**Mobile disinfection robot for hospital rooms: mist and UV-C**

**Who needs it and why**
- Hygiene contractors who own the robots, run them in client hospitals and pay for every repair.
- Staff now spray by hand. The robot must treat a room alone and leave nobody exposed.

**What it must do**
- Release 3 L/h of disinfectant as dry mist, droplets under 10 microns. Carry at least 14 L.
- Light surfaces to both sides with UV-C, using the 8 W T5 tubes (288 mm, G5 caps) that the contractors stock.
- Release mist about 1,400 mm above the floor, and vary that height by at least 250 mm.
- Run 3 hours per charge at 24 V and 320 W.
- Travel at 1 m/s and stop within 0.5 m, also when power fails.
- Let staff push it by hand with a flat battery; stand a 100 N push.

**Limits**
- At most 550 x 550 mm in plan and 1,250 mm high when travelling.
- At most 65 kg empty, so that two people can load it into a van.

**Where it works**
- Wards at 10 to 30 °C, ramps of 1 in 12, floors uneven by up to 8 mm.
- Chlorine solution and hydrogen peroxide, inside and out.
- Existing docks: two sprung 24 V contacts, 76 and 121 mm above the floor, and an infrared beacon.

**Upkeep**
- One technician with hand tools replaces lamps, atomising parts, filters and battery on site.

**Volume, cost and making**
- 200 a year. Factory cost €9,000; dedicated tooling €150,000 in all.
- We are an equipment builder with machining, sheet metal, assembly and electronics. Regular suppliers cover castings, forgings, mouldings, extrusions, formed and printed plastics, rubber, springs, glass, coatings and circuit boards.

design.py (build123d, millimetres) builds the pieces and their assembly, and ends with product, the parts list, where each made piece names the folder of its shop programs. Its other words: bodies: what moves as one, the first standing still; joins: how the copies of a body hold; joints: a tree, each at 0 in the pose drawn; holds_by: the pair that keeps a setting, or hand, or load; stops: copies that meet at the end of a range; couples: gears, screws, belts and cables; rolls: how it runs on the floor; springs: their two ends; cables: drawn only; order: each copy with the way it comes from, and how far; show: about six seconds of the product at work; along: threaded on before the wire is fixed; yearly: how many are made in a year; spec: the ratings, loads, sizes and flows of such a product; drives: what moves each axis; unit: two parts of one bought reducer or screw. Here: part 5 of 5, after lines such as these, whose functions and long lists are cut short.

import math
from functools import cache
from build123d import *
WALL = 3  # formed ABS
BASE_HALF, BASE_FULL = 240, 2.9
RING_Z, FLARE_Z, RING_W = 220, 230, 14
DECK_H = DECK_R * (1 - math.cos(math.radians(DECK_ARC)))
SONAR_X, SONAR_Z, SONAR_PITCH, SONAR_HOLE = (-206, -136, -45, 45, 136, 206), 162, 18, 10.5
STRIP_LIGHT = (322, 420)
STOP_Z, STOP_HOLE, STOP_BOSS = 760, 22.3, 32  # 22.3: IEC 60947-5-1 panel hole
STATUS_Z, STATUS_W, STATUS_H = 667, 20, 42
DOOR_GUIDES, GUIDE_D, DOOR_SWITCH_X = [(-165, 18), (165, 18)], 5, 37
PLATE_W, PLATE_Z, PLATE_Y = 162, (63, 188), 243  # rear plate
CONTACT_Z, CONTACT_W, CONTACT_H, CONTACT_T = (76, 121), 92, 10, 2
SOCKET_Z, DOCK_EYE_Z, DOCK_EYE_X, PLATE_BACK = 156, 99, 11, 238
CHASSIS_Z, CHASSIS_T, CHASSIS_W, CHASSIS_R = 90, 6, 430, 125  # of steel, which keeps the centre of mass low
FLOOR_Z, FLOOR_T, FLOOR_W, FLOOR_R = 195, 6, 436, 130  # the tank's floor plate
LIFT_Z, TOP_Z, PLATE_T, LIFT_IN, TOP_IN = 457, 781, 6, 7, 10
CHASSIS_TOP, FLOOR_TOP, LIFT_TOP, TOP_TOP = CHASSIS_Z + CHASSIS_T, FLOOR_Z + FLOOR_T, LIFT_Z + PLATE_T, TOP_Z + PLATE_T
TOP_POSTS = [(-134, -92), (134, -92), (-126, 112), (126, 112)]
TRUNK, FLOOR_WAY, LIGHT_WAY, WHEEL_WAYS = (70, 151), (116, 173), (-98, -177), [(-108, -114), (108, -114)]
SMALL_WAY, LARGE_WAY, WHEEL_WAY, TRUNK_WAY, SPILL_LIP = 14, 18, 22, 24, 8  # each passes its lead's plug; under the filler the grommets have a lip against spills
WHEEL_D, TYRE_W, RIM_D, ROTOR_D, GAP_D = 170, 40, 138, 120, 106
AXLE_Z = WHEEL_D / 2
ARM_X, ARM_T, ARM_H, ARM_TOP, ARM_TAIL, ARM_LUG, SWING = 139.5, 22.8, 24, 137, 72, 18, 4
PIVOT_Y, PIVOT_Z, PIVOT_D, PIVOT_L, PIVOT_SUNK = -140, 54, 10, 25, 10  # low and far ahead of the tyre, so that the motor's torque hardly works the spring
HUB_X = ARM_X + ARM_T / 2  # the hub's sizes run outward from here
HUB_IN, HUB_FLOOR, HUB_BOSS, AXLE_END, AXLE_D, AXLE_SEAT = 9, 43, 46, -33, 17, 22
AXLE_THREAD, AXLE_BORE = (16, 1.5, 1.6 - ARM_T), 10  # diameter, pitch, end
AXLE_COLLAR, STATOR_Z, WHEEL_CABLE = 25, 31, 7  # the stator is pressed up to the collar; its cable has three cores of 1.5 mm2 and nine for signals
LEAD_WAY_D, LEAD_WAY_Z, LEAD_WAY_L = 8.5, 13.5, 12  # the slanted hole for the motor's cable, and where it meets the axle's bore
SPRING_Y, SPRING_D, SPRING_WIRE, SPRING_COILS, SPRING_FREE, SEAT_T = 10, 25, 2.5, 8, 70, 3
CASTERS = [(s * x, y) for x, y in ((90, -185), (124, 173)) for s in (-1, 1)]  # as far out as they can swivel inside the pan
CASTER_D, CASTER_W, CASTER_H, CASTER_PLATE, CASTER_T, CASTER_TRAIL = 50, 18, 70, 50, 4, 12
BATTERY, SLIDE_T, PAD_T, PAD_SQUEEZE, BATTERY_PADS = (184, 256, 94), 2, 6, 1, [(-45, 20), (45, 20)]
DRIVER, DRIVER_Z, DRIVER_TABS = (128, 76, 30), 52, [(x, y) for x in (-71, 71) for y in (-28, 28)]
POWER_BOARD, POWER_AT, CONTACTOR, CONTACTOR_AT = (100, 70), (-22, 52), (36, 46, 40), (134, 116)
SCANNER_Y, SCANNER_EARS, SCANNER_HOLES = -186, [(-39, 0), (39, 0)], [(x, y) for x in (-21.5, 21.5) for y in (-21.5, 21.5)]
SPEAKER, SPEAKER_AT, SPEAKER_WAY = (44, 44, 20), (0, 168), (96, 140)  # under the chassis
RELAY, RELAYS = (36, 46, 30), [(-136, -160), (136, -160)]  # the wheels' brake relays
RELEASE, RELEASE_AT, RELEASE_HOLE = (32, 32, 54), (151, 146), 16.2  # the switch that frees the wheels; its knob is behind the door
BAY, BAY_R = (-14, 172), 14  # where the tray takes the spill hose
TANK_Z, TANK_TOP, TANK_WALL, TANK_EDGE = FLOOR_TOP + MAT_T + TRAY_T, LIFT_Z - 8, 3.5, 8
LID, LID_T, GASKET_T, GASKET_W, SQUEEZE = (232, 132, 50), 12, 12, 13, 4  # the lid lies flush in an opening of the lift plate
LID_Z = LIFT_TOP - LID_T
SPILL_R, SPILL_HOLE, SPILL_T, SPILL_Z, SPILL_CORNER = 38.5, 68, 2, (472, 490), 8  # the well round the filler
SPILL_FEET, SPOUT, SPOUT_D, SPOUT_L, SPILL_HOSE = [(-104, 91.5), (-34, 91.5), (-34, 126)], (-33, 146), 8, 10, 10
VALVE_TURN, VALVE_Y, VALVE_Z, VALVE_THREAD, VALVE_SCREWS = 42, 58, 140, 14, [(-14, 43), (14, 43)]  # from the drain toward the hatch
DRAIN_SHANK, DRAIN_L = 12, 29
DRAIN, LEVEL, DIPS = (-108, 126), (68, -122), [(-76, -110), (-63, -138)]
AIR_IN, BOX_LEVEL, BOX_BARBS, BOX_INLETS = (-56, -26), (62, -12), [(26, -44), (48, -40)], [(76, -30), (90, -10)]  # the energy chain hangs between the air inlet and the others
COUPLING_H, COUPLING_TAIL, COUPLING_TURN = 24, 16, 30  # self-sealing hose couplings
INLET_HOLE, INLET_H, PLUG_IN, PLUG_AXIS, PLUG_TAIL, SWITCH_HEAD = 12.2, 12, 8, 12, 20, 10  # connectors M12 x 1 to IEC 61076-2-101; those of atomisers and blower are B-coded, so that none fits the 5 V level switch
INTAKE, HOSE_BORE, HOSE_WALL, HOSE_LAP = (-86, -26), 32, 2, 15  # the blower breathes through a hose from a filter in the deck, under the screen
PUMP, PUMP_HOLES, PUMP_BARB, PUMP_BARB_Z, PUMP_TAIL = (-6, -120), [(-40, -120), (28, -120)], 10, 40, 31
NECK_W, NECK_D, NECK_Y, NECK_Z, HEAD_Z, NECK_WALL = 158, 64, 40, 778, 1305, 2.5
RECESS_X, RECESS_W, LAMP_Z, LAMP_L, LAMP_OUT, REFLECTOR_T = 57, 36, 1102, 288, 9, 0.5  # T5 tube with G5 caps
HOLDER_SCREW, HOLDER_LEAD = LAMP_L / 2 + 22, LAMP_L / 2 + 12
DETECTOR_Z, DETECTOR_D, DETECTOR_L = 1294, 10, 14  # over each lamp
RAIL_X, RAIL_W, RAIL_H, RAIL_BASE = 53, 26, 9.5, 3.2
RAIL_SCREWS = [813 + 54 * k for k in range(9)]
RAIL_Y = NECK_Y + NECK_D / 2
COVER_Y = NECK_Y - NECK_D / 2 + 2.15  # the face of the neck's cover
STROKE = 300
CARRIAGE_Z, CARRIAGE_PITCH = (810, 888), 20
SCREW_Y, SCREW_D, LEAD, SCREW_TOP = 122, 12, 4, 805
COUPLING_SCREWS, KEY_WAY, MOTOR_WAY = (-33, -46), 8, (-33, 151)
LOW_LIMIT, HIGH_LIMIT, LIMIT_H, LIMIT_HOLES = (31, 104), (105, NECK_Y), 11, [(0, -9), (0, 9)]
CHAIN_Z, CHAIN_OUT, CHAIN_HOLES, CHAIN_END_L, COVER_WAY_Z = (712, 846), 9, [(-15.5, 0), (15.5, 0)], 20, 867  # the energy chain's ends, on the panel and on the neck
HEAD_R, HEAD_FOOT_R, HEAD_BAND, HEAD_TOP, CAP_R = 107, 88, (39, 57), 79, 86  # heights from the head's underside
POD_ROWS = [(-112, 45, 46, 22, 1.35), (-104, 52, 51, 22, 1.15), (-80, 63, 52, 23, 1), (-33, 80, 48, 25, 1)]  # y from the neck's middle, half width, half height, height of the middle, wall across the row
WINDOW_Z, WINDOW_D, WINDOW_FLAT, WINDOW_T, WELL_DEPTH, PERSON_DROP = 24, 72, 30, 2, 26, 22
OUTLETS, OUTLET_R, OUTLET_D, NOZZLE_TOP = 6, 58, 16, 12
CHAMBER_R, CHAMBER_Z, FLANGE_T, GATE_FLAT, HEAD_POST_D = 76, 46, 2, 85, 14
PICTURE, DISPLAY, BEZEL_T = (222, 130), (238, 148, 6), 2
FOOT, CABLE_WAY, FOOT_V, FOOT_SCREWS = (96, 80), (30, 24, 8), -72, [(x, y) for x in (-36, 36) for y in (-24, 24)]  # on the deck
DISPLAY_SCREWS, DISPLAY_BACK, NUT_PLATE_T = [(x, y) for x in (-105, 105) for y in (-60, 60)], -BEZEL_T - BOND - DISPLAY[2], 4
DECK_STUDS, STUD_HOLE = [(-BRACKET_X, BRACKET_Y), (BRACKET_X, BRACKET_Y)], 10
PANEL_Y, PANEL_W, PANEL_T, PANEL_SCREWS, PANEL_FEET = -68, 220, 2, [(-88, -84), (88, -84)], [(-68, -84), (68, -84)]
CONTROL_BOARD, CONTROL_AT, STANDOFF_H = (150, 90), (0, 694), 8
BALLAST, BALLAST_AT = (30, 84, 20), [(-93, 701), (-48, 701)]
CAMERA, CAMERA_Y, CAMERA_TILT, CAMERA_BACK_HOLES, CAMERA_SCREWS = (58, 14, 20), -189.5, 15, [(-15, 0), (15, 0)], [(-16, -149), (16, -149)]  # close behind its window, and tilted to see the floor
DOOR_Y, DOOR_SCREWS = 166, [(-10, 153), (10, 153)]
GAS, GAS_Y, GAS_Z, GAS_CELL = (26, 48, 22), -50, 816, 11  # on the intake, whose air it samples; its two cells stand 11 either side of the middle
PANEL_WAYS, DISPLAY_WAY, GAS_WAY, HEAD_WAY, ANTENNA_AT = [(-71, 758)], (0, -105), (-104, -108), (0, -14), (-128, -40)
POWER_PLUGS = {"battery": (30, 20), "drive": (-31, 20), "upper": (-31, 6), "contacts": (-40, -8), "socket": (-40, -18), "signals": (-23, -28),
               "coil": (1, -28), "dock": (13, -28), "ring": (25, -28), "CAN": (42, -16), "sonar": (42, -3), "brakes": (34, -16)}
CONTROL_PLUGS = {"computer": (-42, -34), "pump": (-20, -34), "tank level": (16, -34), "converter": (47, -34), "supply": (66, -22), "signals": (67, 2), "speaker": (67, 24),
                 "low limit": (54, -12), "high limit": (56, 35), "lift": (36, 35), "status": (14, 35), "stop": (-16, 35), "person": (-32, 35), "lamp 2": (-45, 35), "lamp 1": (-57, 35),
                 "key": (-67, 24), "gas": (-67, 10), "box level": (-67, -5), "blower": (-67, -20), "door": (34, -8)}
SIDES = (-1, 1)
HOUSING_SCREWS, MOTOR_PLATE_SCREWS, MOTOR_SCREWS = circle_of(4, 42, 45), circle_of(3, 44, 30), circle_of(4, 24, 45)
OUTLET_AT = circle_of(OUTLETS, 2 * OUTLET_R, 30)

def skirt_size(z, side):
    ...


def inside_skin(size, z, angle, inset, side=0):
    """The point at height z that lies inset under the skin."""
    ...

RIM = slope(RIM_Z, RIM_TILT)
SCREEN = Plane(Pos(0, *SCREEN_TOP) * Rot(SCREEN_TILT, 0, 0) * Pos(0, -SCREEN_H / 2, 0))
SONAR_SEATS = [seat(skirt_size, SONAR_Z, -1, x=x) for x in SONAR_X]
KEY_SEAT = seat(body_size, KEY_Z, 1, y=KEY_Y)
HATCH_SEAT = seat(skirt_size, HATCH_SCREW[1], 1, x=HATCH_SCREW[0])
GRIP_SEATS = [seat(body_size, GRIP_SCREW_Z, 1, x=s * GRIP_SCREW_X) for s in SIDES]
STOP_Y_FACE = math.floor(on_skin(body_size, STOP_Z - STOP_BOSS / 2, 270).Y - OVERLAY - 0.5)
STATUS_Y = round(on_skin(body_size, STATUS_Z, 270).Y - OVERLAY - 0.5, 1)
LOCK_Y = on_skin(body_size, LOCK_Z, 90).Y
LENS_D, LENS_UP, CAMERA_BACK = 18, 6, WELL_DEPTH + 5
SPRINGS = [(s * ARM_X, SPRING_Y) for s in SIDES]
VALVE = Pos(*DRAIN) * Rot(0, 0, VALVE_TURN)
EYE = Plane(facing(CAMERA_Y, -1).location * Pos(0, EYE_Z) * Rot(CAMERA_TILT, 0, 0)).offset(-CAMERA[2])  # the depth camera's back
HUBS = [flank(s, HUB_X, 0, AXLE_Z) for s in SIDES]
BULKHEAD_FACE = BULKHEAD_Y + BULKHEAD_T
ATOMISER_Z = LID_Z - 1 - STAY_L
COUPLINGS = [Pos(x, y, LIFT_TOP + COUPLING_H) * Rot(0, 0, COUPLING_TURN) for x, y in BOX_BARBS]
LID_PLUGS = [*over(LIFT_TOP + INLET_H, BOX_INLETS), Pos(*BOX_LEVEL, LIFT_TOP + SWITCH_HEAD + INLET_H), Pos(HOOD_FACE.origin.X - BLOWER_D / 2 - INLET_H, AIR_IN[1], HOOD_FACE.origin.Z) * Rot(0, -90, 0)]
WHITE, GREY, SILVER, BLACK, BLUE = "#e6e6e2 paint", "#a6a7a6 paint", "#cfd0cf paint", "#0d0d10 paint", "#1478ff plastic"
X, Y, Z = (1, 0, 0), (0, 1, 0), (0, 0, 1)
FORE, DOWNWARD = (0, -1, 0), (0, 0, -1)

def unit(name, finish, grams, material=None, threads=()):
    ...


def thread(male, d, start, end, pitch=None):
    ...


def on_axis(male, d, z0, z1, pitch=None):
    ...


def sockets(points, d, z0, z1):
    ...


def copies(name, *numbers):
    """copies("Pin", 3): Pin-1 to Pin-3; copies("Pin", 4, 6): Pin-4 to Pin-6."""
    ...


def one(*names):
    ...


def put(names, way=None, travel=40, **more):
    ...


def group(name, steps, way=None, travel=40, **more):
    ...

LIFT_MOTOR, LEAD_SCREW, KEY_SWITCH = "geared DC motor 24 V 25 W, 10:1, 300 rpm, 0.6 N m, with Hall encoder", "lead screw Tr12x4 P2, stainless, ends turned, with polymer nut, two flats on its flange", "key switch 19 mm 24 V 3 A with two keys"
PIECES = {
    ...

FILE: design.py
    "Computer": unit("fanless single-board computer 24 V 15 W with inertial sensor, CAN and Wi-Fi", "black aluminium", 380),
    "Atomiser converter": unit("step-up converter 24 V to 36 V 250 W", "aluminium", 290), "Lamp ballast": unit("electronic ballast 24 V 8 W", "white plastic", 70),
    "Speaker": unit("boxed speaker 4 ohm 3 W", "black plastic", 40), "Antenna": unit("self-adhesive Wi-Fi antenna", "black plastic", 10),
    "Lead screw": unit(LEAD_SCREW, "stainless steel", 250, "stainless steel 304", on_axis(True, 8, -13, -24)), "Lead nut": unit(LEAD_SCREW, "#d8d0a0 plastic", 10, "acetal (POM)"),
    "Coupling": unit("beam coupling 6 x 6 for set screws", "aluminium", 16, threads=[thread(False, 4, (0, 9.5, z), (0, 3, z)) for z in COUPLING_SCREWS]),
    "Lift motor": unit(LIFT_MOTOR, "steel", 260, threads=sockets(MOTOR_SCREWS, 3, 0, -7)), "Lift motor shaft": unit(LIFT_MOTOR, "steel", 7),
    "Rail": unit("low-profile guide rail 26 x 9.5 x 526, black anodised", "#121214 paint", 150, "aluminium 6063-T6"),
    "Carriage": unit("polymer carriage for a 26 mm low-profile rail", "#d8d0a0 plastic", 12, "acetal (POM)", [thread(False, 4, (0, RAIL_H + 1, s * CARRIAGE_PITCH / 2), (0, RAIL_BASE, s * CARRIAGE_PITCH / 2)) for s in SIDES]),
    "Limit switch": unit("inductive limit switch 24 V, NPN, senses 4 mm on all metals", "#e0a010 plastic", 10),
    "UV tube": unit("UV-C tube T5 8 W, G5, 288 mm", "#dfe8f4 plastic", 28, "glass"), "Lamp holder": unit("G5 lamp holder", "white plastic", 6),
    "Lamp pane": unit("fused quartz plate 288 x 40 x 2, clear at 254 nm", "clear", 51, "glass"), "Pane seal": unit("silicone U edging 3 x 3.3 for 2 mm glass", "white plastic", 4, "silicone"),
    "Side detector": unit("infrared person detector 5 V, 150 degrees, 6 m, with break contact", "#e6e6e2 plastic", 3),
    "Chain end": unit("energy chain 18 x 7, bend radius 28, with end brackets", "black plastic", 18, "PA6"),
    "Head camera": unit("camera module 5 V 1 W, 2 megapixels", "black plastic", 18), "Person detector": unit("infrared person detector 5 V, with break contact", "#b8b8b8 plastic", 4),
    "Sonar": unit("ultrasonic range sensor 5 V, two 10 mm transducers", "#4a4a4c plastic", 9),
    "Ring LEDs": unit("blue LED strip 24 V 5 W, self-adhesive", BLUE, 18), "Strip LEDs": unit("blue LED strip 24 V 1 W, self-adhesive", BLUE, 4),
    "Charge socket": unit("charging socket 16 mm 30 V 10 A", "#3a3836 paint", 20, threads=on_axis(True, 16, 0, -18, 1)), "Socket nut": unit("panel nut M16 x 1", "nickel", 5, threads=on_axis(False, 16, 0, -4, 1)),
    **{f"{name} grommet": unit(f"cable grommet, hole {hole}, grip {grip}", "black rubber", 0.5, "rubber EPDM")
       for name, hole, grip in (("Plate", SMALL_WAY, PLATE_T), ("Display", LARGE_WAY, PLATE_T), ("Panel", LARGE_WAY, PANEL_T), ("Trunk", TRUNK_WAY, PLATE_T), ("Wheel", WHEEL_WAY, CHASSIS_T), ("Deck", STUD_HOLE, PLATE_T))},
    "Dock receiver": unit("infrared dock receiver 5 V", "black plastic", 6),
    "Door lock": unit("key-operated screw lock 16 mm, M6", "chrome", 32, "zinc", on_axis(True, 6, DOOR_Y - LOCK_Y, DOOR_Y - LOCK_Y - 8) + on_axis(True, 16, 0, -10, 1)),
    "Barrel nut": unit("panel nut M16 x 1", "nickel", 5, threads=on_axis(False, 16, 0, -4, 1)), "Door switch": unit("self-adhesive reed sensor 5 V", "white plastic", 4),
    "Stop button": unit("latching stop button 22 mm, two break contacts, 24 V 3 A", "#c0202c plastic", 45, threads=on_axis(True, 22, 0, -16, 1)),

    "Stop button nut": unit("panel nut M22 x 1", "black plastic", 3, threads=on_axis(False, 22, 0, -6, 1)), "Status light": unit("blue status light 24 V 0.5 W", "#18a0ff plastic", 10),
    "Key switch": unit(KEY_SWITCH, "chrome", 35, threads=on_axis(True, 19, 0, -14, 1)), "Key": unit(KEY_SWITCH, "black plastic", 7),
    "Key switch nut": unit("panel nut M19 x 1", "nickel", 5, threads=on_axis(False, 19, 0, -4, 1)), "Key ring": unit("split ring 18 mm", "steel", 0.5, "spring steel"),
    "Display": unit("touch display 10.1 inch 5 V 5 W", "#8fa8f0 plastic", 380, threads=sockets(DISPLAY_SCREWS, 3, -DISPLAY[2], 4.5 - DISPLAY[2])),
}
PIECES["Wheel axle"]["threads"] = on_axis(True, AXLE_THREAD[0], AXLE_END, AXLE_THREAD[2], AXLE_THREAD[1])


def side_bodies(k, name):
    pair = lambda piece: copies(piece, 2 * k - 1, 2 * k)
    return {
        f"{name} arm": [f"{piece}-{k}" for piece in ("Swing arm", "Spring seat", "Seat screw", "Wheel axle", "Axle bush", "Lead sleeve", "Stator key", "Axle spacer", "Axle nut", "Axle set screw", "Wheel stator", "Wheel encoder")] + pair("Pivot bush") + pair("Wheel bearing inner"),
        f"{name} wheel": [f"{piece}-{k}" for piece in ("Wheel hub", "Hub cover", "Wheel rotor", "Encoder ring", "Tyre")] + pair("Wheel bearing outer") + copies("Hub screw", 6 * k - 5, 6 * k),
    }


def joined(how, base, *names):
    return [[name if name[-1].isdigit() else name + "-1", base if base[-1].isdigit() else base + "-1", how] for name in names]


def glued(base, *names):
    return joined("glue", base, *names)


def side_joins(k):
    return [[f"Wheel stator-{k}", f"Wheel axle-{k}", "press"],
            [f"Wheel bearing outer-{2 * k - 1}", f"Hub cover-{k}", "press"], [f"Wheel bearing outer-{2 * k}", f"Wheel hub-{k}", "press"],
            *joined("press", f"Swing arm-{k}", *copies("Pivot bush", 2 * k - 1, 2 * k)), *joined("press", f"Pivot post-{k}", *copies("Pivot post dowel", 2 * k - 1, 2 * k)),
            *glued(f"Lamp guard-{k}", f"Side detector-{k}"), [f"Deck grommet-{k}", "Top plate-1", "snap"], [f"Deck stud-{k}", f"Deck grommet-{k}", "snap"], ["Door foot-1", f"Door pin-{k}", "snap"], ["Front foot-1", f"Door pin-{k + 2}", "snap"],
            *glued(f"Wheel hub-{k}", f"Wheel rotor-{k}", f"Tyre-{k}"), *glued(f"Hub cover-{k}", f"Encoder ring-{k}"), *glued(f"Wheel axle-{k}", f"Wheel encoder-{k}", f"Axle bush-{k}", f"Lead sleeve-{k}")]


def wheel_steps(k, name):
    out, inward, pair = (SIDES[k - 1], 0, 0), (-SIDES[k - 1], 0, 0), lambda j: [f"Wheel bearing inner-{j}", f"Wheel bearing outer-{j}"]
    return group(f"{name} drive", [
        put(f"Wheel axle-{k}"), put(f"Lead sleeve-{k}", (Vector(out) + Vector(Z)).normalized(), 25), put(f"Axle bush-{k}", inward, 15),
        put(f"Stator key-{k}", DOWNWARD, 15), put(f"Wheel stator-{k}", out, 60), put(f"Wheel encoder-{k}", inward, 60),
        *group(f"{name} hub", [put(f"Wheel hub-{k}"), put(pair(2 * k), inward, 50), put(f"Wheel rotor-{k}", inward, 45), put(f"Tyre-{k}", out, 70)], out, 70),
        *group(f"{name} cover", [put(f"Hub cover-{k}"), put(pair(2 * k - 1), out, 20), put(f"Encoder ring-{k}", out, 20)], inward, 60),
        put(copies("Hub screw", 6 * k - 5, 6 * k), inward, 55), put(f"Axle spacer-{k}", inward, 45),
        *group(f"{name} arm", [put(f"Swing arm-{k}"), put(f"Pivot bush-{2 * k - 1}", inward, 15), put(f"Pivot bush-{2 * k}", out, 15), put(f"Spring seat-{k}", Z, 15), put(f"Seat screw-{k}", Z, 25)], inward, 45),
        put(f"Axle nut-{k}", inward, 20), put(f"Axle set screw-{k}", DOWNWARD, 90),
    ], out, 130) + group(f"{name} pivot", [put(f"Pivot post-{k}"), put(copies("Pivot post dowel", 2 * k - 1, 2 * k), Z, 20)], DOWNWARD, 110) + [
        put(copies("Pivot post screw", 2 * k - 1, 2 * k), Z, 120), put(f"Pivot screw-{k}", path=[[60 * inward[0], 0, 0], [0, 0, -80]])]


def lamp_steps(k):
    out = (SIDES[k - 1], 0, 0)
    return [put(copies("Neck sleeve", 3 * k - 2, 3 * k), out), put(f"Reflector-{k}", out),
            *group(f"lamp {k}", [put(f"UV tube-{k}"), put(f"Lamp holder-{2 * k - 1}", Z, 15), put(f"Lamp holder-{2 * k}", DOWNWARD, 15)], out), put(copies("Lamp screw", 2 * k - 1, 2 * k), out),
            *group(f"pane {k}", [put(f"Lamp pane-{k}"), put(f"Pane seal-{k}", out, 10)], out), put(f"Lamp guard-{k}", out), put(copies("Guard screw", 2 * k - 1, 2 * k), out)]


def lift_bearing(k):
    return [f"Lift bearing inner-{k}", f"Lift bearing outer-{k}"]


CLEATED = {"Front skirt": ("Skirt rib-1", copies("Rib cleat", 6)), "Rear skirt": ("Skirt rib-2", copies("Rib cleat", 7, 12)), "Rear door": ("Door rib-1", copies("Rib cleat", 13, 16))}


def rib_steps(shell, inward):
    rib, cleats = CLEATED[shell]
    return [put(shell), *group(f"{shell.lower()} rib", [put(rib), put(cleats, Z, 30)], inward, 250)]


def course(body, corners_on_way, d):
    """Points and headings along straight runs, with each corner rounded to 3.6 diameters."""
    points = [Vector(p) for p in corners_on_way]
    ways = [(b - a).normalized() for a, b in zip(points, points[1:])]
    marks, radius = [(points[0], ways[0])], 3.6 * d
    for corner, a, b in zip(points[1:], ways, ways[1:]):
        half = math.radians(a.get_angle(b)) / 2
        reach, bulge = radius * math.tan(half), radius / math.cos(half) - radius
        marks += [(corner - a * reach, a), *[(corner + (b - a).normalized() * bulge, (a + b).normalized())] * (half > 0.4), (corner + b * reach, b)]
    marks.append((points[-1], ways[-1]))
    apart = [mark for mark, after in zip(marks, marks[1:]) if (after[0] - mark[0]).length > 0.5] + marks[-1:]
    return [[body, [round(v, 2) for v in p], [round(v, 4) for v in way]] for p, way in apart]


def cable(d, finish, fixed, body=None, moving=()):
    """A cable on the frame; it may go on, over one free span, to a body that moves."""
    return {"d": d, "finish": finish, "through": (course("frame", fixed, d) if fixed else []) + (course(body, moving, d) if body else [])}


def twin(d, fixed, apart=(1, 0, -1)):
    """A red and a black lead side by side."""
    return [cable(d, finish, [Vector(p) + Vector(apart) * 0.6 * s * d for p in fixed]) for s, finish in zip(SIDES, (LEAD_RED, LEAD_BLACK))]


def power_plug(name, y):
    u, v = POWER_PLUGS[name]
    x, z = POWER_AT[0] - u, CHASSIS_TOP + POWER_AT[1] + v
    return [(x, BULKHEAD_FACE + STANDOFF_H + 1.6, z), (x, y, z)]


def control_plug(name, y):
    u, v = CONTROL_PLUGS[name]
    return [(CONTROL_AT[0] + u, depth, CONTROL_AT[1] + v) for depth in (PANEL_Y - STANDOFF_H - 1.6, y)]


def way(start, *steps):
    """Goes on from the last point of start; each step names the coordinates that change, as in "x-20 z130"."""
    points = list(start)
    for step in steps:
        change = {word[0]: float(word[1:]) for word in step.split()} if isinstance(step, str) else dict(zip("xyz", step))
        points.append(tuple(change.get(axis, old) for axis, old in zip("xyz", points[-1])))
    return points


def sonar_tail(k, v):
    return [tuple(SONAR_SEATS[k].from_local_coords((0, v, depth))) for depth in (-WALL - 9.5, -WALL - 24)]


def wheel_cables(k, name):
    """From the stator through the axle, forward under the chassis, up to the brake relay, and from there to the driver."""
    s, at, slant = SIDES[k - 1], lambda *p: tuple((HUBS[k - 1] * Pos(*p)).position), STATOR_Z - LEAD_WAY_Z
    rise, (x, y) = WHEEL_WAYS[k - 1], RELAYS[k - 1]
    return [cable(WHEEL_CABLE, LEAD_BLACK, way([(x, y, CHASSIS_TOP + RELAY[2])], "z154", (*rise, 154), "z52", f"x{s * 76} y-78"), f"{name} arm",
                  [at(0, 0, AXLE_END - 1), at(0, 0, AXLE_END + 9), at(0, -1.2, LEAD_WAY_Z - 1.2), at(0, slant, STATOR_Z)]),
            cable(WHEEL_CABLE, LEAD_BLACK, way([(x - s * RELAY[0] / 2, -152, 119)], f"x{s * DRIVER[0] / 2}")),
            cable(1.5, LEAD_GREY, (), f"{name} arm", [at(0, 24, 17.2), at(0, 24, STATOR_Z)])]


def chained(d, finish, fixed, x, *on_neck):
    """Down from the chain's fixed end, through the hanging loop, and up to its end on the neck."""
    return cable(d, finish, fixed + [(x, PANEL_Y + PANEL_T + CHAIN_OUT, CHAIN_Z[0] - CHAIN_END_L / 2)], "neck", way([(x, COVER_Y - CHAIN_OUT, CHAIN_Z[1] - CHAIN_END_L / 2)], *on_neck))


def neck_cable(d, fixed, x, y, *inside):
    """One of the six leads that lie side by side in the energy chain, and go up inside the neck."""
    return chained(d, LEAD_GREY, way(fixed, f"x{x} y{PANEL_Y + PANEL_T + CHAIN_OUT}"), x, f"z{COVER_WAY_Z}", f"y{y}", *inside)


def lamp_leads(k):
    s, (x, z) = SIDES[k - 1], BALLAST_AT[k - 1]
    start = lambda j: way([(x + 6 + 4 * j, -50, z + BALLAST[1] / 2)], f"z{778 - 6 * k - 3 * j}")
    into = lambda z: (f"x{s * 48} y{NECK_Y} z{z - 18}", f"z{z}", f"x{s * (RECESS_X + REFLECTOR_T)}")
    return [neck_cable(2, start(0), s * 6, 19, "z880", f"x{s * 51} y22 z906", *into(LAMP_Z - HOLDER_LEAD)),
            neck_cable(2, start(1), s * 3.8, 19, "z892", f"x{s * 50} y19 z926", "z1200", *into(LAMP_Z + HOLDER_LEAD))]


def detector_lead(s):
    return cable(2, LEAD_GREY, (), "neck", way([(s * (NECK_W / 2 - DETECTOR_L), NECK_Y, DETECTOR_Z)], f"x{s * 48.5}", "y20", f"x{s * 5} y24", "z1322", f"x{s * 3} y-5", *PERSON_TAIL))


def up_the_trunk(u, v):
    """Through the floor plate's grommet and over into the tank's notch, at (u, v) in the bundle."""
    return f"x{FLOOR_WAY[0] + u} y{FLOOR_WAY[1] + v}", "z234", f"x{TRUNK[0] + 10 + u} y{TRUNK[1] + 16 + v} z262", f"x{TRUNK[0] + u} y{TRUNK[1] + v} z290"


def up_the_post(x, y, z):
    """On from the trunk's grommet, up beside the rear post, and forward at height z, over the room that the box's lid needs."""
    return "z500", f"x{x} y{y} z560", f"z{z}"


def lid_plug(k, run):
    return [tuple((LID_PLUGS[k - 1] * Pos(0, -PLUG_TAIL - out, PLUG_AXIS)).position) for out in (run, 0)]


def box_hose(coupling, s):
    """From the pump's right side, round through the panel's window, to its coupling on the lid."""
    y, tail = PUMP[1] - s * PUMP_BARB, (coupling * Pos(0, -COUPLING_TAIL)).position
    return cable(6, HOSE, way([(PUMP[0] + PUMP_TAIL, y, PUMP_Z)], f"x{tail.X + (tail.Y - y) * math.tan(math.radians(COUPLING_TURN))}", (tail.X, tail.Y)))


LEAD_BLACK, LEAD_GREY, LEAD_RED, HOSE = "black rubber", "grey plastic", "red plastic", "clear"
PUMP_Z = LIFT_TOP + PUMP_BARB_Z
PERSON_TAIL = f"y-26 z{HEAD_Z + WINDOW_Z - PERSON_DROP}", f"y{NECK_Y + POD_ROWS[0][0] + WELL_DEPTH}"
RING_FEED = inside_skin(skirt_size, RING_Z + 5, 245.5, RING_W + 2)
# Rails
#   24 V battery, 40 A, 2 x 6 mm2: battery pack -> power board, which has three fuses; its plug isolates the pack
#   24 V drive, 30 A fuse, 2 x 4 mm2: power board -> contactor -> wheel driver. A motor takes 6.3 A at its rated torque; the driver limits it to 15 A (12 N m), and then draws 25 A for both
#   24 V upper, 20 A fuse, 2 x 2.5 mm2: power board -> control board -> mist relay -> atomiser converter; behind a 2 A fuse and the pump relay: pump, blower
#   24 V charge, 8 A, 10 A fuse, 2 x 1.5 mm2: dock contacts or socket -> ideal diodes (0.2 W each) -> battery
#   24 V keyed, 3 A fuse: key switch -> computer, 5 V converter, status light, stop button
#   24 V safe, 2 A: stop button -> coils of the contactor and of the brake, mist and pump relays, lift bridge and ballasts; its second contact drops the mist relay as well
#   36 V, 6.5 A: atomiser converter -> two atomisers
#   5 V, 1 A: converter on the control board -> microcontroller and sensors; 5 V USB: computer -> scanner, cameras, display
# Drivers and inputs
#   wheel motors, Hall sensors, encoders: wheel driver, one cable through each hollow axle; CAN to the computer by the signal trunk
#   brakes: each motor's three phases pass a relay, plug "brakes", which at rest takes them off the driver and shorts them in the release switch; the microcontroller or a dead drive rail drops it too
#   release switch: turned to push the robot, four poles open both shorts, with or without a battery, and the fifth breaks the contactor's coil, so that it can't drive unbraked
#   lift motor and its encoder: DRV8871 bridge and two inputs, plug "lift"; limit switches: plugs "low limit" and "high limit"
#   pump, blower, ballasts, status light, LED strips, coils of the mist relay, the contactor and the brake relays: low-side switches on the control board
#   person detectors: the three break contacts in one loop, plug "person"; open, it shuts the ballasts off and drops the mist and pump relays, past the microcontroller. Each side one sees 150 degrees, its lamp lights 110; the 30 degrees behind the robot, where mist drifts too, still need a fourth
#   tank level, box level (it stops the filling past the microcontroller), gas, stop button's second contact, door (it bars lift, pump and mist): inputs of the control board, on the plugs of those names
#   sonars (one bus) and dock receiver: plugs on the power board, and on by the signal trunk
CABLES = [
    *twin(5, way(power_plug("battery", 192), "x-87 z140", f"y{BATTERY[1] / 2}"), (0, 0, 1)),
    cable(4.4, LEAD_RED, way(power_plug("drive", 196), "x122 z124", f"y{CONTACTOR_AT[1] + CONTACTOR[0] / 2}")),
    cable(4.4, LEAD_RED, way([(122, 116, CHASSIS_TOP + CONTACTOR[2])], "z156", "x98.3 y98", "y-148", "x64")),
    cable(4.4, LEAD_BLACK, way([(x + 7, y, z) for x, y, z in power_plug("drive", 186)], "x98.3 z178", "y100", "y60 z168", "y-148", "x64")),
    cable(2.5, LEAD_GREY, way(power_plug("coil", 186), "x60 z110", "x158", "z150", f"y{RELEASE_AT[1] + RELEASE[1] / 2}")),
    cable(2.5, LEAD_GREY, way([(*RELEASE_AT, FLOOR_Z - RELEASE[2])], "z124", f"y{CONTACTOR_AT[1] + CONTACTOR[0] / 2}")),
    cable(5, LEAD_BLACK, way([(RELAYS[1][0] - RELAY[0] / 2, -166, 106)], "x98.3", "y70", "y156 z146", f"x{RELEASE_AT[0] - RELEASE[0] / 2}")),
    cable(5, LEAD_BLACK, way([(RELAYS[0][0] + RELAY[0] / 2, -180, 106)], "x20", "x98.3 z134", "y90", "y138 z150", f"x{RELEASE_AT[0] - RELEASE[0] / 2}")),
    cable(2.5, LEAD_GREY, way(power_plug("brakes", 164), "x-98.3 z124", "y-140", f"x{RELAY[0] / 2 + RELAYS[0][0]} z110")),
    cable(2.5, LEAD_GREY, [(x - math.copysign(RELAY[0] / 2, x), y - 14, 118) for x, y in RELAYS]),
    cable(3, LEAD_GREY, way(power_plug("CAN", 168), "x-98.3", "y105", "y50 z160", "y-148", "x-64")),
    *wheel_cables(1, "left"), *wheel_cables(2, "right"),
    cable(2.5, LEAD_RED, way([(0, PLATE_Y - 1, CONTACT_Z[1])], "y212", "x16.5 z140 y186", "y144.6")),
    cable(2.5, LEAD_BLACK, way([(0, PLATE_Y - 1, CONTACT_Z[0])], "y225", "z108", "x22 y204", "x19.5 z140 y176", "y144.6")),
    *twin(2.5, way(power_plug("socket", 170), "x-4 y176 z150", "x0 y204 z156", f"y{PLATE_Y - 18}")),
    cable(2.5, LEAD_GREY, way(power_plug("dock", 196), "x-10 y210 z100", f"y{PLATE_BACK - 10}")),
    cable(2.5, LEAD_GREY, way(power_plug("sonar", 158), "x-98.3 z150", "y110", "y60 z172", "y-112", *sonar_tail(0, 9)[::-1])),
    *(cable(2.5, LEAD_GREY, sonar_tail(k, -9) + sonar_tail(k + 1, 9)[::-1]) for k in range(len(SONAR_X) - 1)),
    *twin(2, way(power_plug("ring", 160), "x-98.3 z116", "y100", "y40 z152", f"x{LIGHT_WAY[0]} y{LIGHT_WAY[1]}", f"z{RING_Z + 5}", tuple(RING_FEED))),
    cable(2, LEAD_GREY, way([(6, RING_W + 2 - BASE_HALF, RING_Z + 5)], "y-195.3", f"z{STRIP_LIGHT[0] + 2}")),
    *twin(3.6, way(power_plug("upper", 207), "x70 z160", *up_the_trunk(-5, 2), *up_the_post(112, 88, 672), "x116 y-108", "x66 y-128", control_plug("supply", 0)[0]), (1, 0, 1)),
    cable(5, LEAD_GREY, way(power_plug("signals", 179), "x86", *up_the_trunk(7, 0), *up_the_post(119, 88, 696), "y-124", "x67", control_plug("signals", 0)[0])),
    cable(3.5, LEAD_BLACK, way([(0, SCANNER_Y, CHASSIS_TOP)], "z110", "x98.3", "z184", "y143", *up_the_trunk(0, -8), *up_the_post(102, 84, 662), "x116 y40", "y-70", "y-108 z650", "x-10 y-93", "z632")),
    cable(5, LEAD_BLACK, way(control_plug("computer", -122), "z618", "y-102")),
    *twin(3.2, way(control_plug("converter", -122), "z614", "y-100")),
    cable(3, LEAD_BLACK, way(control_plug("pump", -120), "x-6 z620", f"z{LIFT_TOP + 70}")),
    cable(3, LEAD_GREY, way(control_plug("tank level", -130), f"x{LEVEL[0]} y{LEVEL[1]} z500", f"z{TANK_TOP + 14}")),
    cable(2.5, LEAD_GREY, way(control_plug("speaker", -104), "x119 z708", "y40", "x128 y92", "z560", "x70 y160 z500", *up_the_trunk(0, 9)[:1:-1], "x116 y182 z234", "z140", "x112 y180 z114", "x104 y160 z110", f"x{SPEAKER_WAY[0]} y{SPEAKER_WAY[1]}", "z78", f"x60 y{SPEAKER_AT[1]}", f"x{SPEAKER[0] / 2}")),
    cable(2.5, LEAD_GREY, way(control_plug("low limit", -94), "x113 z686", "y40", "x92 y86", "x90 y92 z560", f"x{LOW_LIMIT[0] + 15} y{LOW_LIMIT[1]} z490", f"x{LOW_LIMIT[0]}", f"z{LIFT_TOP + LIMIT_H}")),
    cable(2.5, LEAD_GREY, way(control_plug("door", -92), "x119 z680", "y40", "x124 y96", "z570", f"x{DOOR_SWITCH_X} y{DOOR_Y - 7} z500", f"z{LIFT_TOP + 9}")),
    cable(2.5, LEAD_GREY, way(control_plug("high limit", -98), "x116 z750", "y10", f"x{HIGH_LIMIT[0]} y{HIGH_LIMIT[1]}", f"z{TOP_Z - LIMIT_H}")),
    cable(4, LEAD_BLACK, way(control_plug("lift", -108), "x118 z742", "y80", f"x70 y{MOTOR_WAY[1] + 7} z610", f"x{MOTOR_WAY[0] + 4} z600", "z446", "x-4 z410", "z350", f"x-4 y{SCREW_Y + 17.5}")),
    cable(2.5, LEAD_GREY, way(control_plug("status", -150), f"x0 y-160 z{STATUS_Z}", f"y{STATUS_Y + 14}")),
    cable(4, LEAD_BLACK, way(control_plug("stop", -112), f"x0 y-128 z{STOP_Z}", f"y{STOP_Y_FACE + 42}")),
    cable(3.5, LEAD_BLACK, way(control_plug("key", -104), "x-118", "y20", *(tuple(KEY_SEAT.from_local_coords((0, 0, depth))) for depth in (-62, -32)))),
    cable(2.5, LEAD_GREY, way(control_plug("gas", -111), f"x{GAS_WAY[0]}", f"z{GAS_Z}", f"x{INTAKE[0]} y-86", f"y{GAS_Y - GAS[2]}")),
    cable(2.5, LEAD_GREY, way(control_plug("box level", -106), "x-114 z660", "z520", "x-88 y-76", f"x{BOX_LEVEL[0]}", "y-58", *lid_plug(3, 10))),
    cable(3, LEAD_BLACK, way(control_plug("blower", -98), "x-119 z650", "y-72 z590", *lid_plug(4, 24))),
    *(cable(2.5, LEAD_BLACK, way(control_plug(f"lamp {k}", -98 - 4 * k), f"x{-78 + 4 * k} z{750 + 4 * k}", "y-56", f"x{x}", f"z{z + BALLAST[1] / 2}")) for k, (x, z) in enumerate(BALLAST_AT, 1)),
    chained(9, LEAD_BLACK, [(0, PANEL_Y + PANEL_T + CHAIN_OUT, CHAIN_Z[0] - CHAIN_END_L / 2 + 1)], 0, f"z{CHAIN_Z[1] - CHAIN_END_L / 2 + 1}"),
    *lamp_leads(1), *lamp_leads(2), detector_lead(-1), detector_lead(1),
    neck_cable(2, way(control_plug("person", -112), "x-68 z763", "y-47"), -1.6, 22, "z1280", "y23 z1322", "x0 y-5", *PERSON_TAIL),
    neck_cable(2.8, way([(-90, -93, 632)], "z762", "x-75 y-78", "y-47"), 1.2, 22, "z1280", f"y27 z{HEAD_Z + WINDOW_Z + LENS_UP}", "x0 y-10", f"y{NECK_Y + POD_ROWS[0][0] + CAMERA_BACK}"),
    cable(4.5, LEAD_BLACK, way([(-2, -102, 604)], "y-140", "x2 y-116 z700", f"x0 y{DISPLAY_WAY[1]} z740", "z800", tuple(RIM.from_local_coords((0, FOOT_V, DECK_H - 12))), tuple(SCREEN.from_local_coords((0, 0, DISPLAY_BACK - 4))))),
    cable(1.5, LEAD_BLACK, way([(-97, -85, 632)], "z730", f"x{GAS_WAY[0] - 3} y{GAS_WAY[1] + 2} z760", "z797", f"x{ANTENNA_AT[0] + 3} y-86 z791", f"y{ANTENNA_AT[1] - 35}")),
    cable(3.5, LEAD_BLACK, way([tuple(EYE.from_local_coords((-CAMERA[0] / 2, 0, 6)))], "x-46", "y-146 z498", "x-30 y-128 z532", "y-92", "z548")),
    *(cable(4, LEAD_BLACK, way([(x, -86, 553)], f"z{LIFT_TOP + INLET_H + PLUG_AXIS}", *lid_plug(k, 10)[k - 1:])) for k, x in ((1, 84), (2, BOX_INLETS[1][0]))),
    cable(4, LEAD_BLACK, way([(*BOX_INLETS[0], LID_Z - 14)], "z335", "x-12 y-14 z326", f"z{ATOMISER_Z}")),
    cable(4, LEAD_BLACK, way([(*BOX_INLETS[1], LID_Z - 14)], "z350", f"x86 y-2 z{ATOMISER_Z}")),
    # Hoses: the spill well's and the tank's drains; one pump head fills the atomising box up to its level switch, the other returns 120 mL/min to the tank while it mists, which cools the atomisers, and empties the box after the job
    cable(SPILL_HOSE, HOSE, way([(*SPOUT, SPILL_Z[0] - SPOUT_L)], "z455", "x-25 y148 z425", "y156 z360", f"x{BAY[0]} y{BAY[1] + 8} z318", f"z{TANK_Z + 8}")),
    cable(10, HOSE, [(*DRAIN, TANK_Z - DRAIN_L), (*DRAIN, VALVE_Z), tuple((VALVE * Pos(0, VALVE_Y - 20, VALVE_Z)).position)]),
    *(cable(6, HOSE, way([(PUMP[0] - PUMP_TAIL, PUMP[1] - s * PUMP_BARB, PUMP_Z)], (*dip, PUMP_Z), f"z{TANK_TOP + 22}")) for s, dip in zip(SIDES, DIPS)),
    *(box_hose(coupling, s) for s, coupling in zip(SIDES, COUPLINGS)),
]
RIM_UP, SCREEN_UP, TO_HATCH = RIM.z_dir, SCREEN.z_dir, Vector(Y).rotate(Axis.Z, VALVE_TURN)
product = {
    "name": "Hospital disinfection robot",
    "yearly": 200,
    "pieces": PIECES,
    "bodies": {
        "frame": ["Chassis plate-1"], **side_bodies(1, "left"), **side_bodies(2, "right"),
        **{f"caster fork {k}": [f"Caster fork-{k}"] for k in range(1, 5)}, **{f"caster wheel {k}": [f"Caster wheel-{k}"] for k in range(1, 5)},
        "lift screw": one("Lead screw", "Bearing nut", "Coupling", "Lift motor shaft") + copies("Coupling screw", 2) + copies("Lift bearing inner", 3),
        "neck": ["Chain end-2", "Panel grommet-2", *copies("Chain screw", 3, 4), *copies("Unit nut", 11, 12)]
        + one("Crosshead", "Lead nut", "Nut keeper", "Neck", "Neck cover", "Head shell", "Head band", "Camera well", "Head camera", "Person detector", "Head window", "Mist chamber", "Mist cap", "Cap seal", "Cap screw", "Cap screw seal",
              "Cap washer", "Head post", "Head post screw")
        + [c for name in ("Duct seal", "Sliding duct", "Rail", "Reflector", "UV tube", "Lamp guard", "Lamp pane", "Pane seal", "Side detector", "Head camera screw") for c in copies(name, 2)]
        + [c for name in ("Lead nut screw", "Crosshead screw", "Lamp holder", "Lamp screw", "Guard screw", "Head screw") for c in copies(name, 4)] + copies("Neck sleeve", 6) + copies("Rail screw", 2 * len(RAIL_SCREWS)),
    },
    # Wheels, pivots, casters, posts and the coupling go together with threadlocker, which isn't listed as a join
    "joins": [
        *side_joins(1), *side_joins(2),
        *glued("Chassis plate", "Battery slide", *copies("Droop stop", 2)), *glued("Front bulkhead", *copies("Battery pad", 2)), *glued("Rear bulkhead", *copies("Battery pad", 3, 4)),
        *glued("Tank mat", "Floor plate", "Drip tray"), *glued("Lift plate", "Door switch", "Spill collar", *copies("Tank pad", 4)), *glued("Top plate", "Antenna", *copies("Lift buffer", 3, 4)),
        *glued("Drip tray", "Overflow pipe"), *joined("snap", "Drip tray", "Tray grommet"), *joined("snap", "Spill well", "Filler grommet"),
        *glued("Blower", "Intake hood"), *joined("snap", "Intake hood", "Inlet flap"), *joined("snap", "Filter holder", "Air filter"), *glued("Filter holder", "Intake gasket"), *joined("press", "Intake hose", "Intake hood", "Filter holder"),
        ["Hose coupling-1", "Box emptying tube-1", "snap"], ["Hose coupling-2", "Box filling tube-1", "snap"], *([f"Shell pad-{k}", f"Top post-{k}", "glue"] for k in range(1, 5)),
        *joined("weld", "Tank", "Filler neck"), *joined("snap", "Tank", "Drain grommet", "Sensor grommet", *copies("Dip grommet", 2)), *joined("snap", "Drain grommet", "Drain spigot"), *joined("snap", "Sensor grommet", "Tank level sensor"),
        *([f"Dip tube-{k}", f"Dip grommet-{k}", "snap"] for k in (1, 2)),
        *glued("Box lid", "Box gasket", *copies("Fixed duct", 2), *copies("Lift buffer", 2)), *glued("Mist chamber", *copies("Sliding duct", 2)), *glued("Neck", *copies("Neck sleeve", 6)),
        ["Lift bearing inner-3", "Lead screw-1", "press"],
        *([name, "Bearing housing-1", "press"] for name in copies("Lift bearing outer", 2)),
        *([grommet, plate, "snap"] for grommet, plate in zip(copies("Plate grommet", 3) + one("Display grommet") + copies("Panel grommet", 2), one("Chassis plate", "Floor plate", "Top plate", "Top plate", "Electronics panel", "Neck cover"))),
        *joined("snap", "Lift plate", *copies("Trunk grommet", 2)), *joined("snap", "Floor plate", "Trunk grommet-3"), *joined("press", "Neck cover", *copies("Unit nut", 11, 12)),
        *joined("snap", "Chassis plate", *copies("Wheel grommet", 2)), *joined("press", "Front bulkhead", *copies("Clinch nut", 4)), *joined("press", "Rear bulkhead", *copies("Board standoff", 4)),
        *joined("press", "Charge bracket-1", *copies("Clinch nut", 5, 6)), *joined("press", "Charge bracket-2", *copies("Clinch nut", 7, 8)),
        *joined("press", "Electronics panel", *copies("Clinch nut", 9, 10), *copies("Unit nut", 10), *copies("Board standoff", 5, 10)), *joined("press", "Door bracket", "Lock nut"),
        *([f"Clinch nut-{10 + k}", f"Deck bracket-{k}", "press"] for k in (1, 2)), *joined("press", "Hatch frame", "Hatch insert"),  # the insert is melted in
        *glued("Head shell", "Head band", "Camera well"), *glued("Camera well", "Head window", "Person detector"),
        *glued("Belly pan", "Scanner bezel", "Scanner window"),
        *glued("Front skirt", "Light ring", *copies("Sonar", 6)), *glued("Light ring", "Ring LEDs"), *glued("Rear skirt", "Hatch frame"),
        *(join for shell, (rib, cleats) in CLEATED.items() for join in glued(shell, *cleats) + glued(rib, *cleats)),
        *glued("Rear plate", "Dock receiver", *copies("Charge contact", 2)),
        *glued("Lower front shell", *copies("Shell bracket", 4), "Front foot", "Upper strip", "Strip light", "Lower strip", "Strip LEDs"), *glued("Upper strip", "Eye window"), *glued("Rear door", "Door foot", "Rear band"), *glued("Door rib", "Door magnet"),
        *glued("Upper front shell", *copies("Shoulder bracket", 4), "Front band", "Chest panel"), *glued("Chest panel", "Status light"), *glued("Upper rear shell", *copies("Shoulder bracket", 5, 8)),
        *glued("Top deck", "Chest cap", "Collar"), *glued("Collar", "Wiper"), *glued("Screen bezel", "Display"), *glued("Screen housing", "Screen nut plate"),
        *([name, "Key ring-1", "linked"] for name in copies("Key", 2)),
    ],
    "joints": [
        *(joint for s, name in zip(SIDES, ("left", "right")) for joint in (
            {"name": f"{name} suspension", "type": "hinge", "on": "frame", "moves": f"{name} arm", "at": [s * ARM_X, PIVOT_Y, PIVOT_Z], "axis": X, "range": [-SWING, SWING], "holds_by": "load"},
            {"name": f"{name} wheel", "type": "hinge", "on": f"{name} arm", "moves": f"{name} wheel", "at": [s * (HUB_X + HUB_IN + TYRE_W / 2), 0, AXLE_Z], "axis": X})),
        *(joint for k, (x, y) in enumerate(CASTERS, 1) for joint in (
            {"name": f"caster swivel {k}", "type": "hinge", "on": "frame", "moves": f"caster fork {k}", "at": [x, y, CHASSIS_Z - 12], "axis": Z},
            {"name": f"caster wheel {k}", "type": "hinge", "on": f"caster fork {k}", "moves": f"caster wheel {k}", "at": [x, y + CASTER_TRAIL, CASTER_D / 2], "axis": X})),
        {"name": "lift", "type": "slide", "on": "frame", "moves": "neck", "at": [0, RAIL_Y + RAIL_H / 2, sum(CARRIAGE_Z) / 2], "axis": Z, "range": [-STROKE, 0]},
        {"name": "lift screw", "type": "hinge", "on": "frame", "moves": "lift screw", "at": [0, SCREW_Y, LIFT_Z - 7], "axis": Z},
    ],
    "stops": [
        {"joint": "lift", "at": 0, "between": ["Crosshead-1", "Lift buffer-3"]}, {"joint": "lift", "at": -STROKE, "between": ["Crosshead-1", "Lift buffer-1"]},
        *({"joint": f"{name} suspension", "at": way * SWING, "between": [f"Swing arm-{k}", f"{stop}-{k}"]} for k, name in ((1, "left"), (2, "right")) for way, stop in ((1, "Bump stop"), (-1, "Droop stop"))),
    ],
    "couples": [{"follows": "lift screw", "drive": "lift", "ratio": -360 / LEAD, "between": ["Lead screw-1", "Lead nut-1"], "unit": True}],
    "springs": [{"copy": f"Suspension spring-{k}", "from": [f"{name} arm", [x, y, ARM_TOP + SEAT_T]], "to": ["frame", [x, y, FLOOR_Z - SEAT_T]]} for k, name, (x, y) in zip((1, 2), ("left", "right"), SPRINGS)],
    "rolls": {"along": FORE, "wheels": [["left wheel", "Tyre-1"], ["right wheel", "Tyre-2"], *([f"caster wheel {k}", f"Caster wheel-{k}"] for k in range(1, 5))]},
    # Each spring's 79 N presses its tyre down with 118 N, which leaves 300 N on the casters dry and 460 N full. Dry, they lift at 160 N of thrust or braking, and at 66 N forward or 39 N sideways on the grip
    # Traction changes a tyre's load by 54 / 140 of itself, so in braking the tyres slip before a caster lifts; on a ramp of 1 in 12 the full robot needs a friction of 0.35
    # The front casters stand as far out as the base allows, and touch 175 ahead of the centre of mass. Blocked at a sill, with its springs run out, the robot stands 102 N on the grip dry and 129 N full
    # The wheels have no spring brake, so that staff can push it. When the stop button, the key or a flat battery drops the relays, each motor's windings are shorted: with 0.8 N m/A
    # and 0.7 ohm the two drag with 250 N at 1 m/s, which stops the full robot in 0.4 m and lets it creep at 0.2 m/s on a ramp of 1 in 12. The release switch takes that drag away
    # The lift needs (47 N of neck + 20 of seals) x 1.5 for the guides + 10 for wiper and chain = 110 N, and 140 to start after standing
    # Its bridge stops at 0.85 A, which is 0.37 N m and, at 35 % screw efficiency, 200 N. The screw locks itself
    "drives": [
        *({"joint": f"{name} wheel", "by": [f"Wheel stator-{k}", f"Wheel rotor-{k}"], "rated": 5, "peak": 12, "speed": 675, "brake": False} for k, name in ((1, "left"), (2, "right"))),
        {"joint": "lift", "by": ["Lift motor-1", "Lift motor shaft-1"], "rated": 150, "peak": 200, "speed": 20, "brake": False},
    ],
    # Ties on the posts and the crosshead, the trunk's spiral wrap and the hose clips aren't drawn
    "cables": CABLES,
    "order": [
        put("Chassis plate"),
        put(copies("Base post", 4) + copies("Droop stop", 2) + copies("Wheel grommet", 2), Z, 20), put(copies("Base post screw", 4), DOWNWARD, 30),
        *wheel_steps(1, "left"), *wheel_steps(2, "right"),
        put(copies("Caster block", 4), DOWNWARD, 100), *(put([f"Caster {part}-{k}" for part in ("plate", "fork", "wheel")], DOWNWARD, 100) for k in range(1, 5)), put(copies("Caster screw", 16), DOWNWARD, 100),
        put("Speaker", DOWNWARD, 100), put(copies("Speaker screw", 2), DOWNWARD, 100),
        *group("lower charge bracket", [put("Charge bracket-1"), put(copies("Clinch nut", 5, 6), FORE)], DOWNWARD, 100), put(copies("Charge bracket screw", 2), DOWNWARD, 100),
        *group("scanner", [put("Laser scanner"), put("Scanner plate", Z, 20), put(copies("Scanner screw", 4), Z, 20)], Z, 150), put(one("Battery slide", "Plate grommet") + copies("Scanner plate screw", 2), Z, 120),
        put(["Contactor-1", *copies("Brake relay", 2)], Z, 120), put(copies("Relay screw", 6), Z, 120),
        put(copies("Battery strap", 2), Z, 120), put(copies("Bay screw", 4), Z, 120),
        *group("front bulkhead", [put("Front bulkhead"), put(copies("Clinch nut", 4) + copies("Battery pad", 2), Y, 10)], Z, 120), put(copies("Bay screw", 5, 6), Z, 120),
        put("Wheel driver", FORE, 100), put(copies("Driver screw", 4), FORE, 100), put(copies("Suspension spring", 2), Z, 70),

        *group("floor", [put("Floor plate"), put(["Plate grommet-2", "Trunk grommet-3", *copies("Middle post", 4)], Z, 20), put(copies("Middle post screw", 4) + copies("Spring seat", 3, 4) + copies("Bump stop", 2), DOWNWARD, 30),
                         put("Release switch", DOWNWARD), put("Release nut", Z), put("Release knob", Z),
                         *group("drain valve", [put("Valve bracket"), put("Drain valve", TO_HATCH, 30), put("Valve nut", -TO_HATCH, 30)], DOWNWARD, 30),
                         put(copies("Seat screw", 3, 4) + copies("Valve bracket screw", 2), DOWNWARD, 150)], Z, 150),
        put(copies("Base post screw", 5, 8), Z, 290), put("Tank mat", Z, 280),
        *group("drip tray", [put("Drip tray"), put("Tray grommet", Z, 40), put("Overflow pipe", DOWNWARD, 20)], Z, 440),
        *group("tank", [put("Tank"), put(one("Filler neck", "Sensor grommet") + copies("Dip grommet", 2), Z, 20), put(one("Strainer", "Tank level sensor") + copies("Dip tube", 2), Z, 290),
                        put("Atomising box", Z, 230), put("Drain grommet", DOWNWARD, 20), put("Drain spigot", DOWNWARD, 30)], Z, 300),
        *group("lift plate", [
            put("Lift plate"), put(["Spill collar-1", *copies("Trunk grommet", 2), *copies("Top post", 4)], Z, 20), *group("spill well", [put("Spill well"), put("Filler grommet", Z)], Z),
            put(copies("Top post screw", 4) + copies("Spill well screw", 3) + copies("Tank pad", 4), DOWNWARD, 30),
            *group("lid", [put("Box lid"), put(["Box gasket-1", *copies("Stay washer", 2)], DOWNWARD, 20), put(copies("Atomiser stay", 2), DOWNWARD, 20), put(copies("Stay screw", 2), Z, 30),
                           put(copies("Lid inlet", 2), DOWNWARD), put(copies("Inlet nut", 2), Z, 20), put(copies("Atomiser", 2), DOWNWARD, 20),
                           put(copies("Lid lug", 2) + copies("Lift buffer", 2), Z, 20), put(copies("Lid screw", 4), Z, 20),
                           put(one("Box level switch", "Box filling tube", "Box emptying tube") + copies("Fixed duct", 2), Z, 200)], Z, 520),
            *group("crosshead", [put(one("Lead screw", "Lead nut")), put(lift_bearing(3), Z, 20), put("Crosshead", DOWNWARD, 380), put("Nut keeper", Z, 60), put(copies("Lead nut screw", 4), Z, 60)], Z, 430),
            put(copies("Thumb screw", 2), Z, 400),
            *group("housing", [put("Bearing housing"), put(lift_bearing(2), Z, 20), put(lift_bearing(1), Z, 20)], DOWNWARD, 200),
            put(copies("Housing screw", 4), path=[[0, 0, 20], [0, 120, 0]]), put("Bearing nut", DOWNWARD, 180), put("Coupling", DOWNWARD, 180),
            *group("lift motor", [put(one("Lift motor", "Lift motor shaft")), put("Motor plate", Z, 30), put(copies("Motor screw", 4), Z, 30)], DOWNWARD, 150),
            put(copies("Motor plate screw", 3), DOWNWARD, 140), put(copies("Coupling screw", 2), Y, 80),
        ], Z, 230),
        put(copies("Middle post screw", 5, 8), Z, 400), put("Filler cap", Z, 380),
        put(one("Blower", "Door switch") + copies("Door guide", 2), Z, 400), put("Limit switch", path=[[0, 0, 20], [60, 0, 0], [0, 0, 400]]), *group("door bracket", [put("Door bracket"), put("Lock nut", FORE, 30)], Z, 400),
        *group("depth camera", [put("Camera bracket"), put("Depth camera", EYE.z_dir), put(copies("Depth camera screw", 2), -EYE.z_dir)], Z, 400),
        put(copies("Mounting screw", 2) + copies("Long mounting screw", 4) + copies("Limit switch screw", 2), Z, 400), put("Pump", Z, 400), put(copies("Long mounting screw", 5, 6), Z, 400),
        *group("hood", [put("Intake hood"), put("Inlet flap", FORE, 10)], path=[[0, 5, 0], [-260, 0, 0]]),
        put(copies("Hose coupling", 2) + copies("Lid plug", 2) + one("Signal plug"), Z, 400), put("Lid plug-3", (-1, 0, 0), 80),
        *group("electronics", [put("Electronics panel"), put(copies("Clinch nut", 9, 10), DOWNWARD, 20), put(copies("Unit nut", 4) + copies("Board standoff", 5, 10), Y, 20), put(["Panel grommet-1", *copies("Unit nut", 5, 10)], FORE),
                               put(copies("Lamp ballast", 2) + ["Chain end-1"], Y, 20), put(copies("Unit screw", 5, 8) + copies("Chain screw", 2), Y)], path=[[0, 0, 6], [0, 4, 0], [0, 0, 400]]),
        put(["Intake hose-1", *copies("Mounting screw", 3, 4)], Z, 400), put(one("Computer", "Atomiser converter"), FORE, 160), put(copies("Unit screw", 4) + ["Control board-1"], FORE, 160), put(copies("Board screw", 5, 10), FORE, 160),
        *group("top plate", [put("Top plate"), put(["Limit switch-2", *copies("Lift buffer", 3, 4)], DOWNWARD, 20), put(copies("Limit switch screw", 3, 4), DOWNWARD, 30), put(["Plate grommet-3", *one("Antenna", "Display grommet"), *copies("Deck grommet", 2)], Z, 20),
                             *group("intake", [put("Filter holder"), put(one("Intake gasket", "Air filter"), RIM_UP, 20), put("Gas sensor", FORE, 20), put(copies("Gas sensor screw", 2), FORE, 30)], Z, 20),
                             put(copies("Filter holder screw", 2) + copies("Lid hanger", 2), DOWNWARD, 30), put(copies("Hanger screw", 2), Z, 30)], Z, 200),
        put(copies("Top post screw", 5, 8) + copies("Long mounting screw", 7, 8), Z, 80),
        *group("tower", [put("Guide tower"), put(copies("Carriage", 4), FORE, 20), put(copies("Carriage screw", 8), Y, 90)], Z, 60),
        put(copies("Tower screw", 4), Z, 150), put("Bearing cap", Z, 140), put(copies("Bearing cap screw", 3), Z, 140),
        *group("neck", [put("Neck"), put(copies("Rail", 2), Y, 20), put(copies("Rail screw", 2 * len(RAIL_SCREWS)), Y, 30), *lamp_steps(1), *lamp_steps(2),
                        *group("neck cover", [put("Neck cover"), put(copies("Unit nut", 11, 12), Y, 10), put(["Panel grommet-2", "Chain end-2"], FORE, 20), put(copies("Chain screw", 3, 4), FORE, 30)], Z, 540)], Z, 590),
        put(copies("Crosshead screw", 4), DOWNWARD, 40),
        put("Battery", Y, 380),
        *group("rear bulkhead", [put("Rear bulkhead"), put(copies("Board standoff", 4) + copies("Battery pad", 3, 4), FORE, 15), put("Power board", Y, 100), put(copies("Board screw", 4), Y, 100)], Y, 120), put(copies("Bay screw", 7, 8), Z, 150),
        *group("upper charge bracket", [put("Charge bracket-2"), put(copies("Clinch nut", 7, 8), FORE)], Y), put(copies("Upper bracket screw", 2), Z),
        *group("belly pan", [put("Belly pan"), put("Scanner window", FORE, 20), put("Scanner bezel", FORE, 20), put(copies("Pan spacer", 4), Z, 70)], DOWNWARD, 110), put(copies("Pan screw", 4), DOWNWARD, 110),
        *group("front skirt", [*rib_steps("Front skirt", Y), *(put(f"Sonar-{k}", path=[list(face.z_dir * -20), [0, 260, 0]]) for k, face in enumerate(SONAR_SEATS, 1)),
                               put("Light ring", Z, 20), put("Ring LEDs", Z, 20)], FORE, 260),
        *group("rear skirt", [*rib_steps("Rear skirt", FORE), *group("hatch frame", [put("Hatch frame"), put("Hatch insert", HATCH_SEAT.z_dir, 20)], FORE, 250),
                              put("Drain hatch", Y, 120), put("Hatch screw", HATCH_SEAT.z_dir, 90)], Y, 260),
        put(copies("Shell washer", 8), Z, 1200), put(copies("Rib screw", 4) + copies("Door pin", 4), Z, 1200), put(copies("Door pin screw", 4), Z, 1200),
        *group("rear plate", [put("Rear plate"), put(["Charge socket-1", *copies("Charge contact", 2)], Y), put(one("Socket nut", "Dock receiver"), FORE)], Y), put(copies("Rear plate screw", 4), Y),
        *group("lower front", [put("Lower front shell"), put(one("Front foot", "Strip LEDs") + copies("Shell bracket", 4), Y, 260),
                               put(one("Upper strip", "Lower strip"), FORE, 80), put(one("Strip light", "Eye window"), FORE, 80)], FORE, 260),
        put(copies("Shell washer", 9, 12), Z, 200), put(copies("Shell screw", 4), Z, 200), *(put(f"Shell pad-{k}", Vector(x, y).normalized()) for k, (x, y) in enumerate(TOP_POSTS, 1)),
        *group("upper front", [put("Upper front shell"), put(["Front band-1", *copies("Shoulder bracket", 4)], Y, 220), put("Chest panel", FORE, 30), put(one("Stop button", "Status light"), FORE, 60), put("Stop button nut", Y, 220)], FORE, 260),
        *group("upper rear", [put("Upper rear shell"), put(copies("Shoulder bracket", 5, 8) + copies("Grip bracket", 2), FORE, 200), put("Push grip", Y, 80),
                              *(put(f"Grip screw-{k}", -face.z_dir, 220) for k, face in enumerate(GRIP_SEATS, 1)),
                              put(["Key switch-1", *copies("Key", 2)], KEY_SEAT.z_dir, 60), put("Key switch nut", -KEY_SEAT.z_dir, 260), put("Key ring", in_place="opened")], Y, 260),
        put(copies("Shell washer", 13, 22), Z, 600), put(copies("Shell screw", 5, 14), Z, 600),
        *group("deck", [
            put("Top deck"), put(one("Chest cap", "Collar"), RIM_UP, 70), put("Wiper", Z, 20),
            *group("screen", [put("Screen housing"), put("Screen nut plate", SCREEN_UP), *group("display", [put("Display"), put("Screen bezel", SCREEN_UP, 20)], SCREEN_UP), put(copies("Display screw", 4), -SCREEN_UP)], RIM_UP, 80),
            *(step for k in (1, 2) for step in group(f"deck bracket {k}", [put(f"Deck bracket-{k}"), put(f"Clinch nut-{10 + k}", Z, 20), put(f"Deck stud-{k}", DOWNWARD, 20)], -RIM_UP, 60)), put(copies("Screen screw", 4), -RIM_UP, 90),
        ], Z, 570),
        put(copies("Collar screw", 2), Z, 420),  # with these two out, the deck pulls out of its grommets, slides up the neck and bares the shells' screws
        *(put(f"Side detector-{k}", (s, 0, 0)) for k, s in enumerate(SIDES, 1)),
        *group("door", [*rib_steps("Rear door", FORE), put(one("Door foot", "Rear band"), FORE, 250), put("Door magnet", Z, 20), put("Door lock", Y, 100), put("Barrel nut", FORE, 200)], Y, 260),
        *group("head", [
            put("Head shell"), put("Head band", Y, 130), put("Head post", Z, 90), put("Head post screw", DOWNWARD),
            *group("camera", [put("Camera well"), put("Head camera", Y), put(copies("Head camera screw", 2), Y), put("Person detector", FORE), put("Head window", FORE, 20)], FORE, 50),
        ], Z, 90),
        put(copies("Head screw", 4), Z, 110),
        *group("mist chamber", [put("Mist chamber"), put(copies("Sliding duct", 2), DOWNWARD, 20), put(copies("Duct seal", 2), DOWNWARD, 20)], Z, 640),
        *group("mist cap", [put("Mist cap"), put(one("Cap seal", "Cap screw seal"), DOWNWARD, 20)], Z), put("Cap washer", Z, 20), put("Cap screw", Z, 70),
    ],
    "show": [{"move": {"lift": -STROKE}, "seconds": 1.5}, {"move": {"roll": 600}, "seconds": 2}, {"move": {"lift": 0}, "seconds": 1.5}, {"light": True, "seconds": 0.5}, {"move": {"roll": 0}, "seconds": 2}],
    "spec": {"grams": 55500, "size": [None, None, 1400], "volts": 24, "watts": 320, "run_hours": 3,
             "loads": [{"on": "Push grip-1", "newtons": 100, "way": FORE}, {"on": "Tank-1", "newtons": 160, "way": DOWNWARD}],
             "flows": [{"of": "air", "bar": 0.003, "in": [*AIR_IN, LID_Z + LID_T / 2], "out": [OUTLET_AT[0][0], NECK_Y + OUTLET_AT[0][1], HEAD_Z + HEAD_TOP + FLANGE_T + NOZZLE_TOP - 3], "bore": 12}]},
}
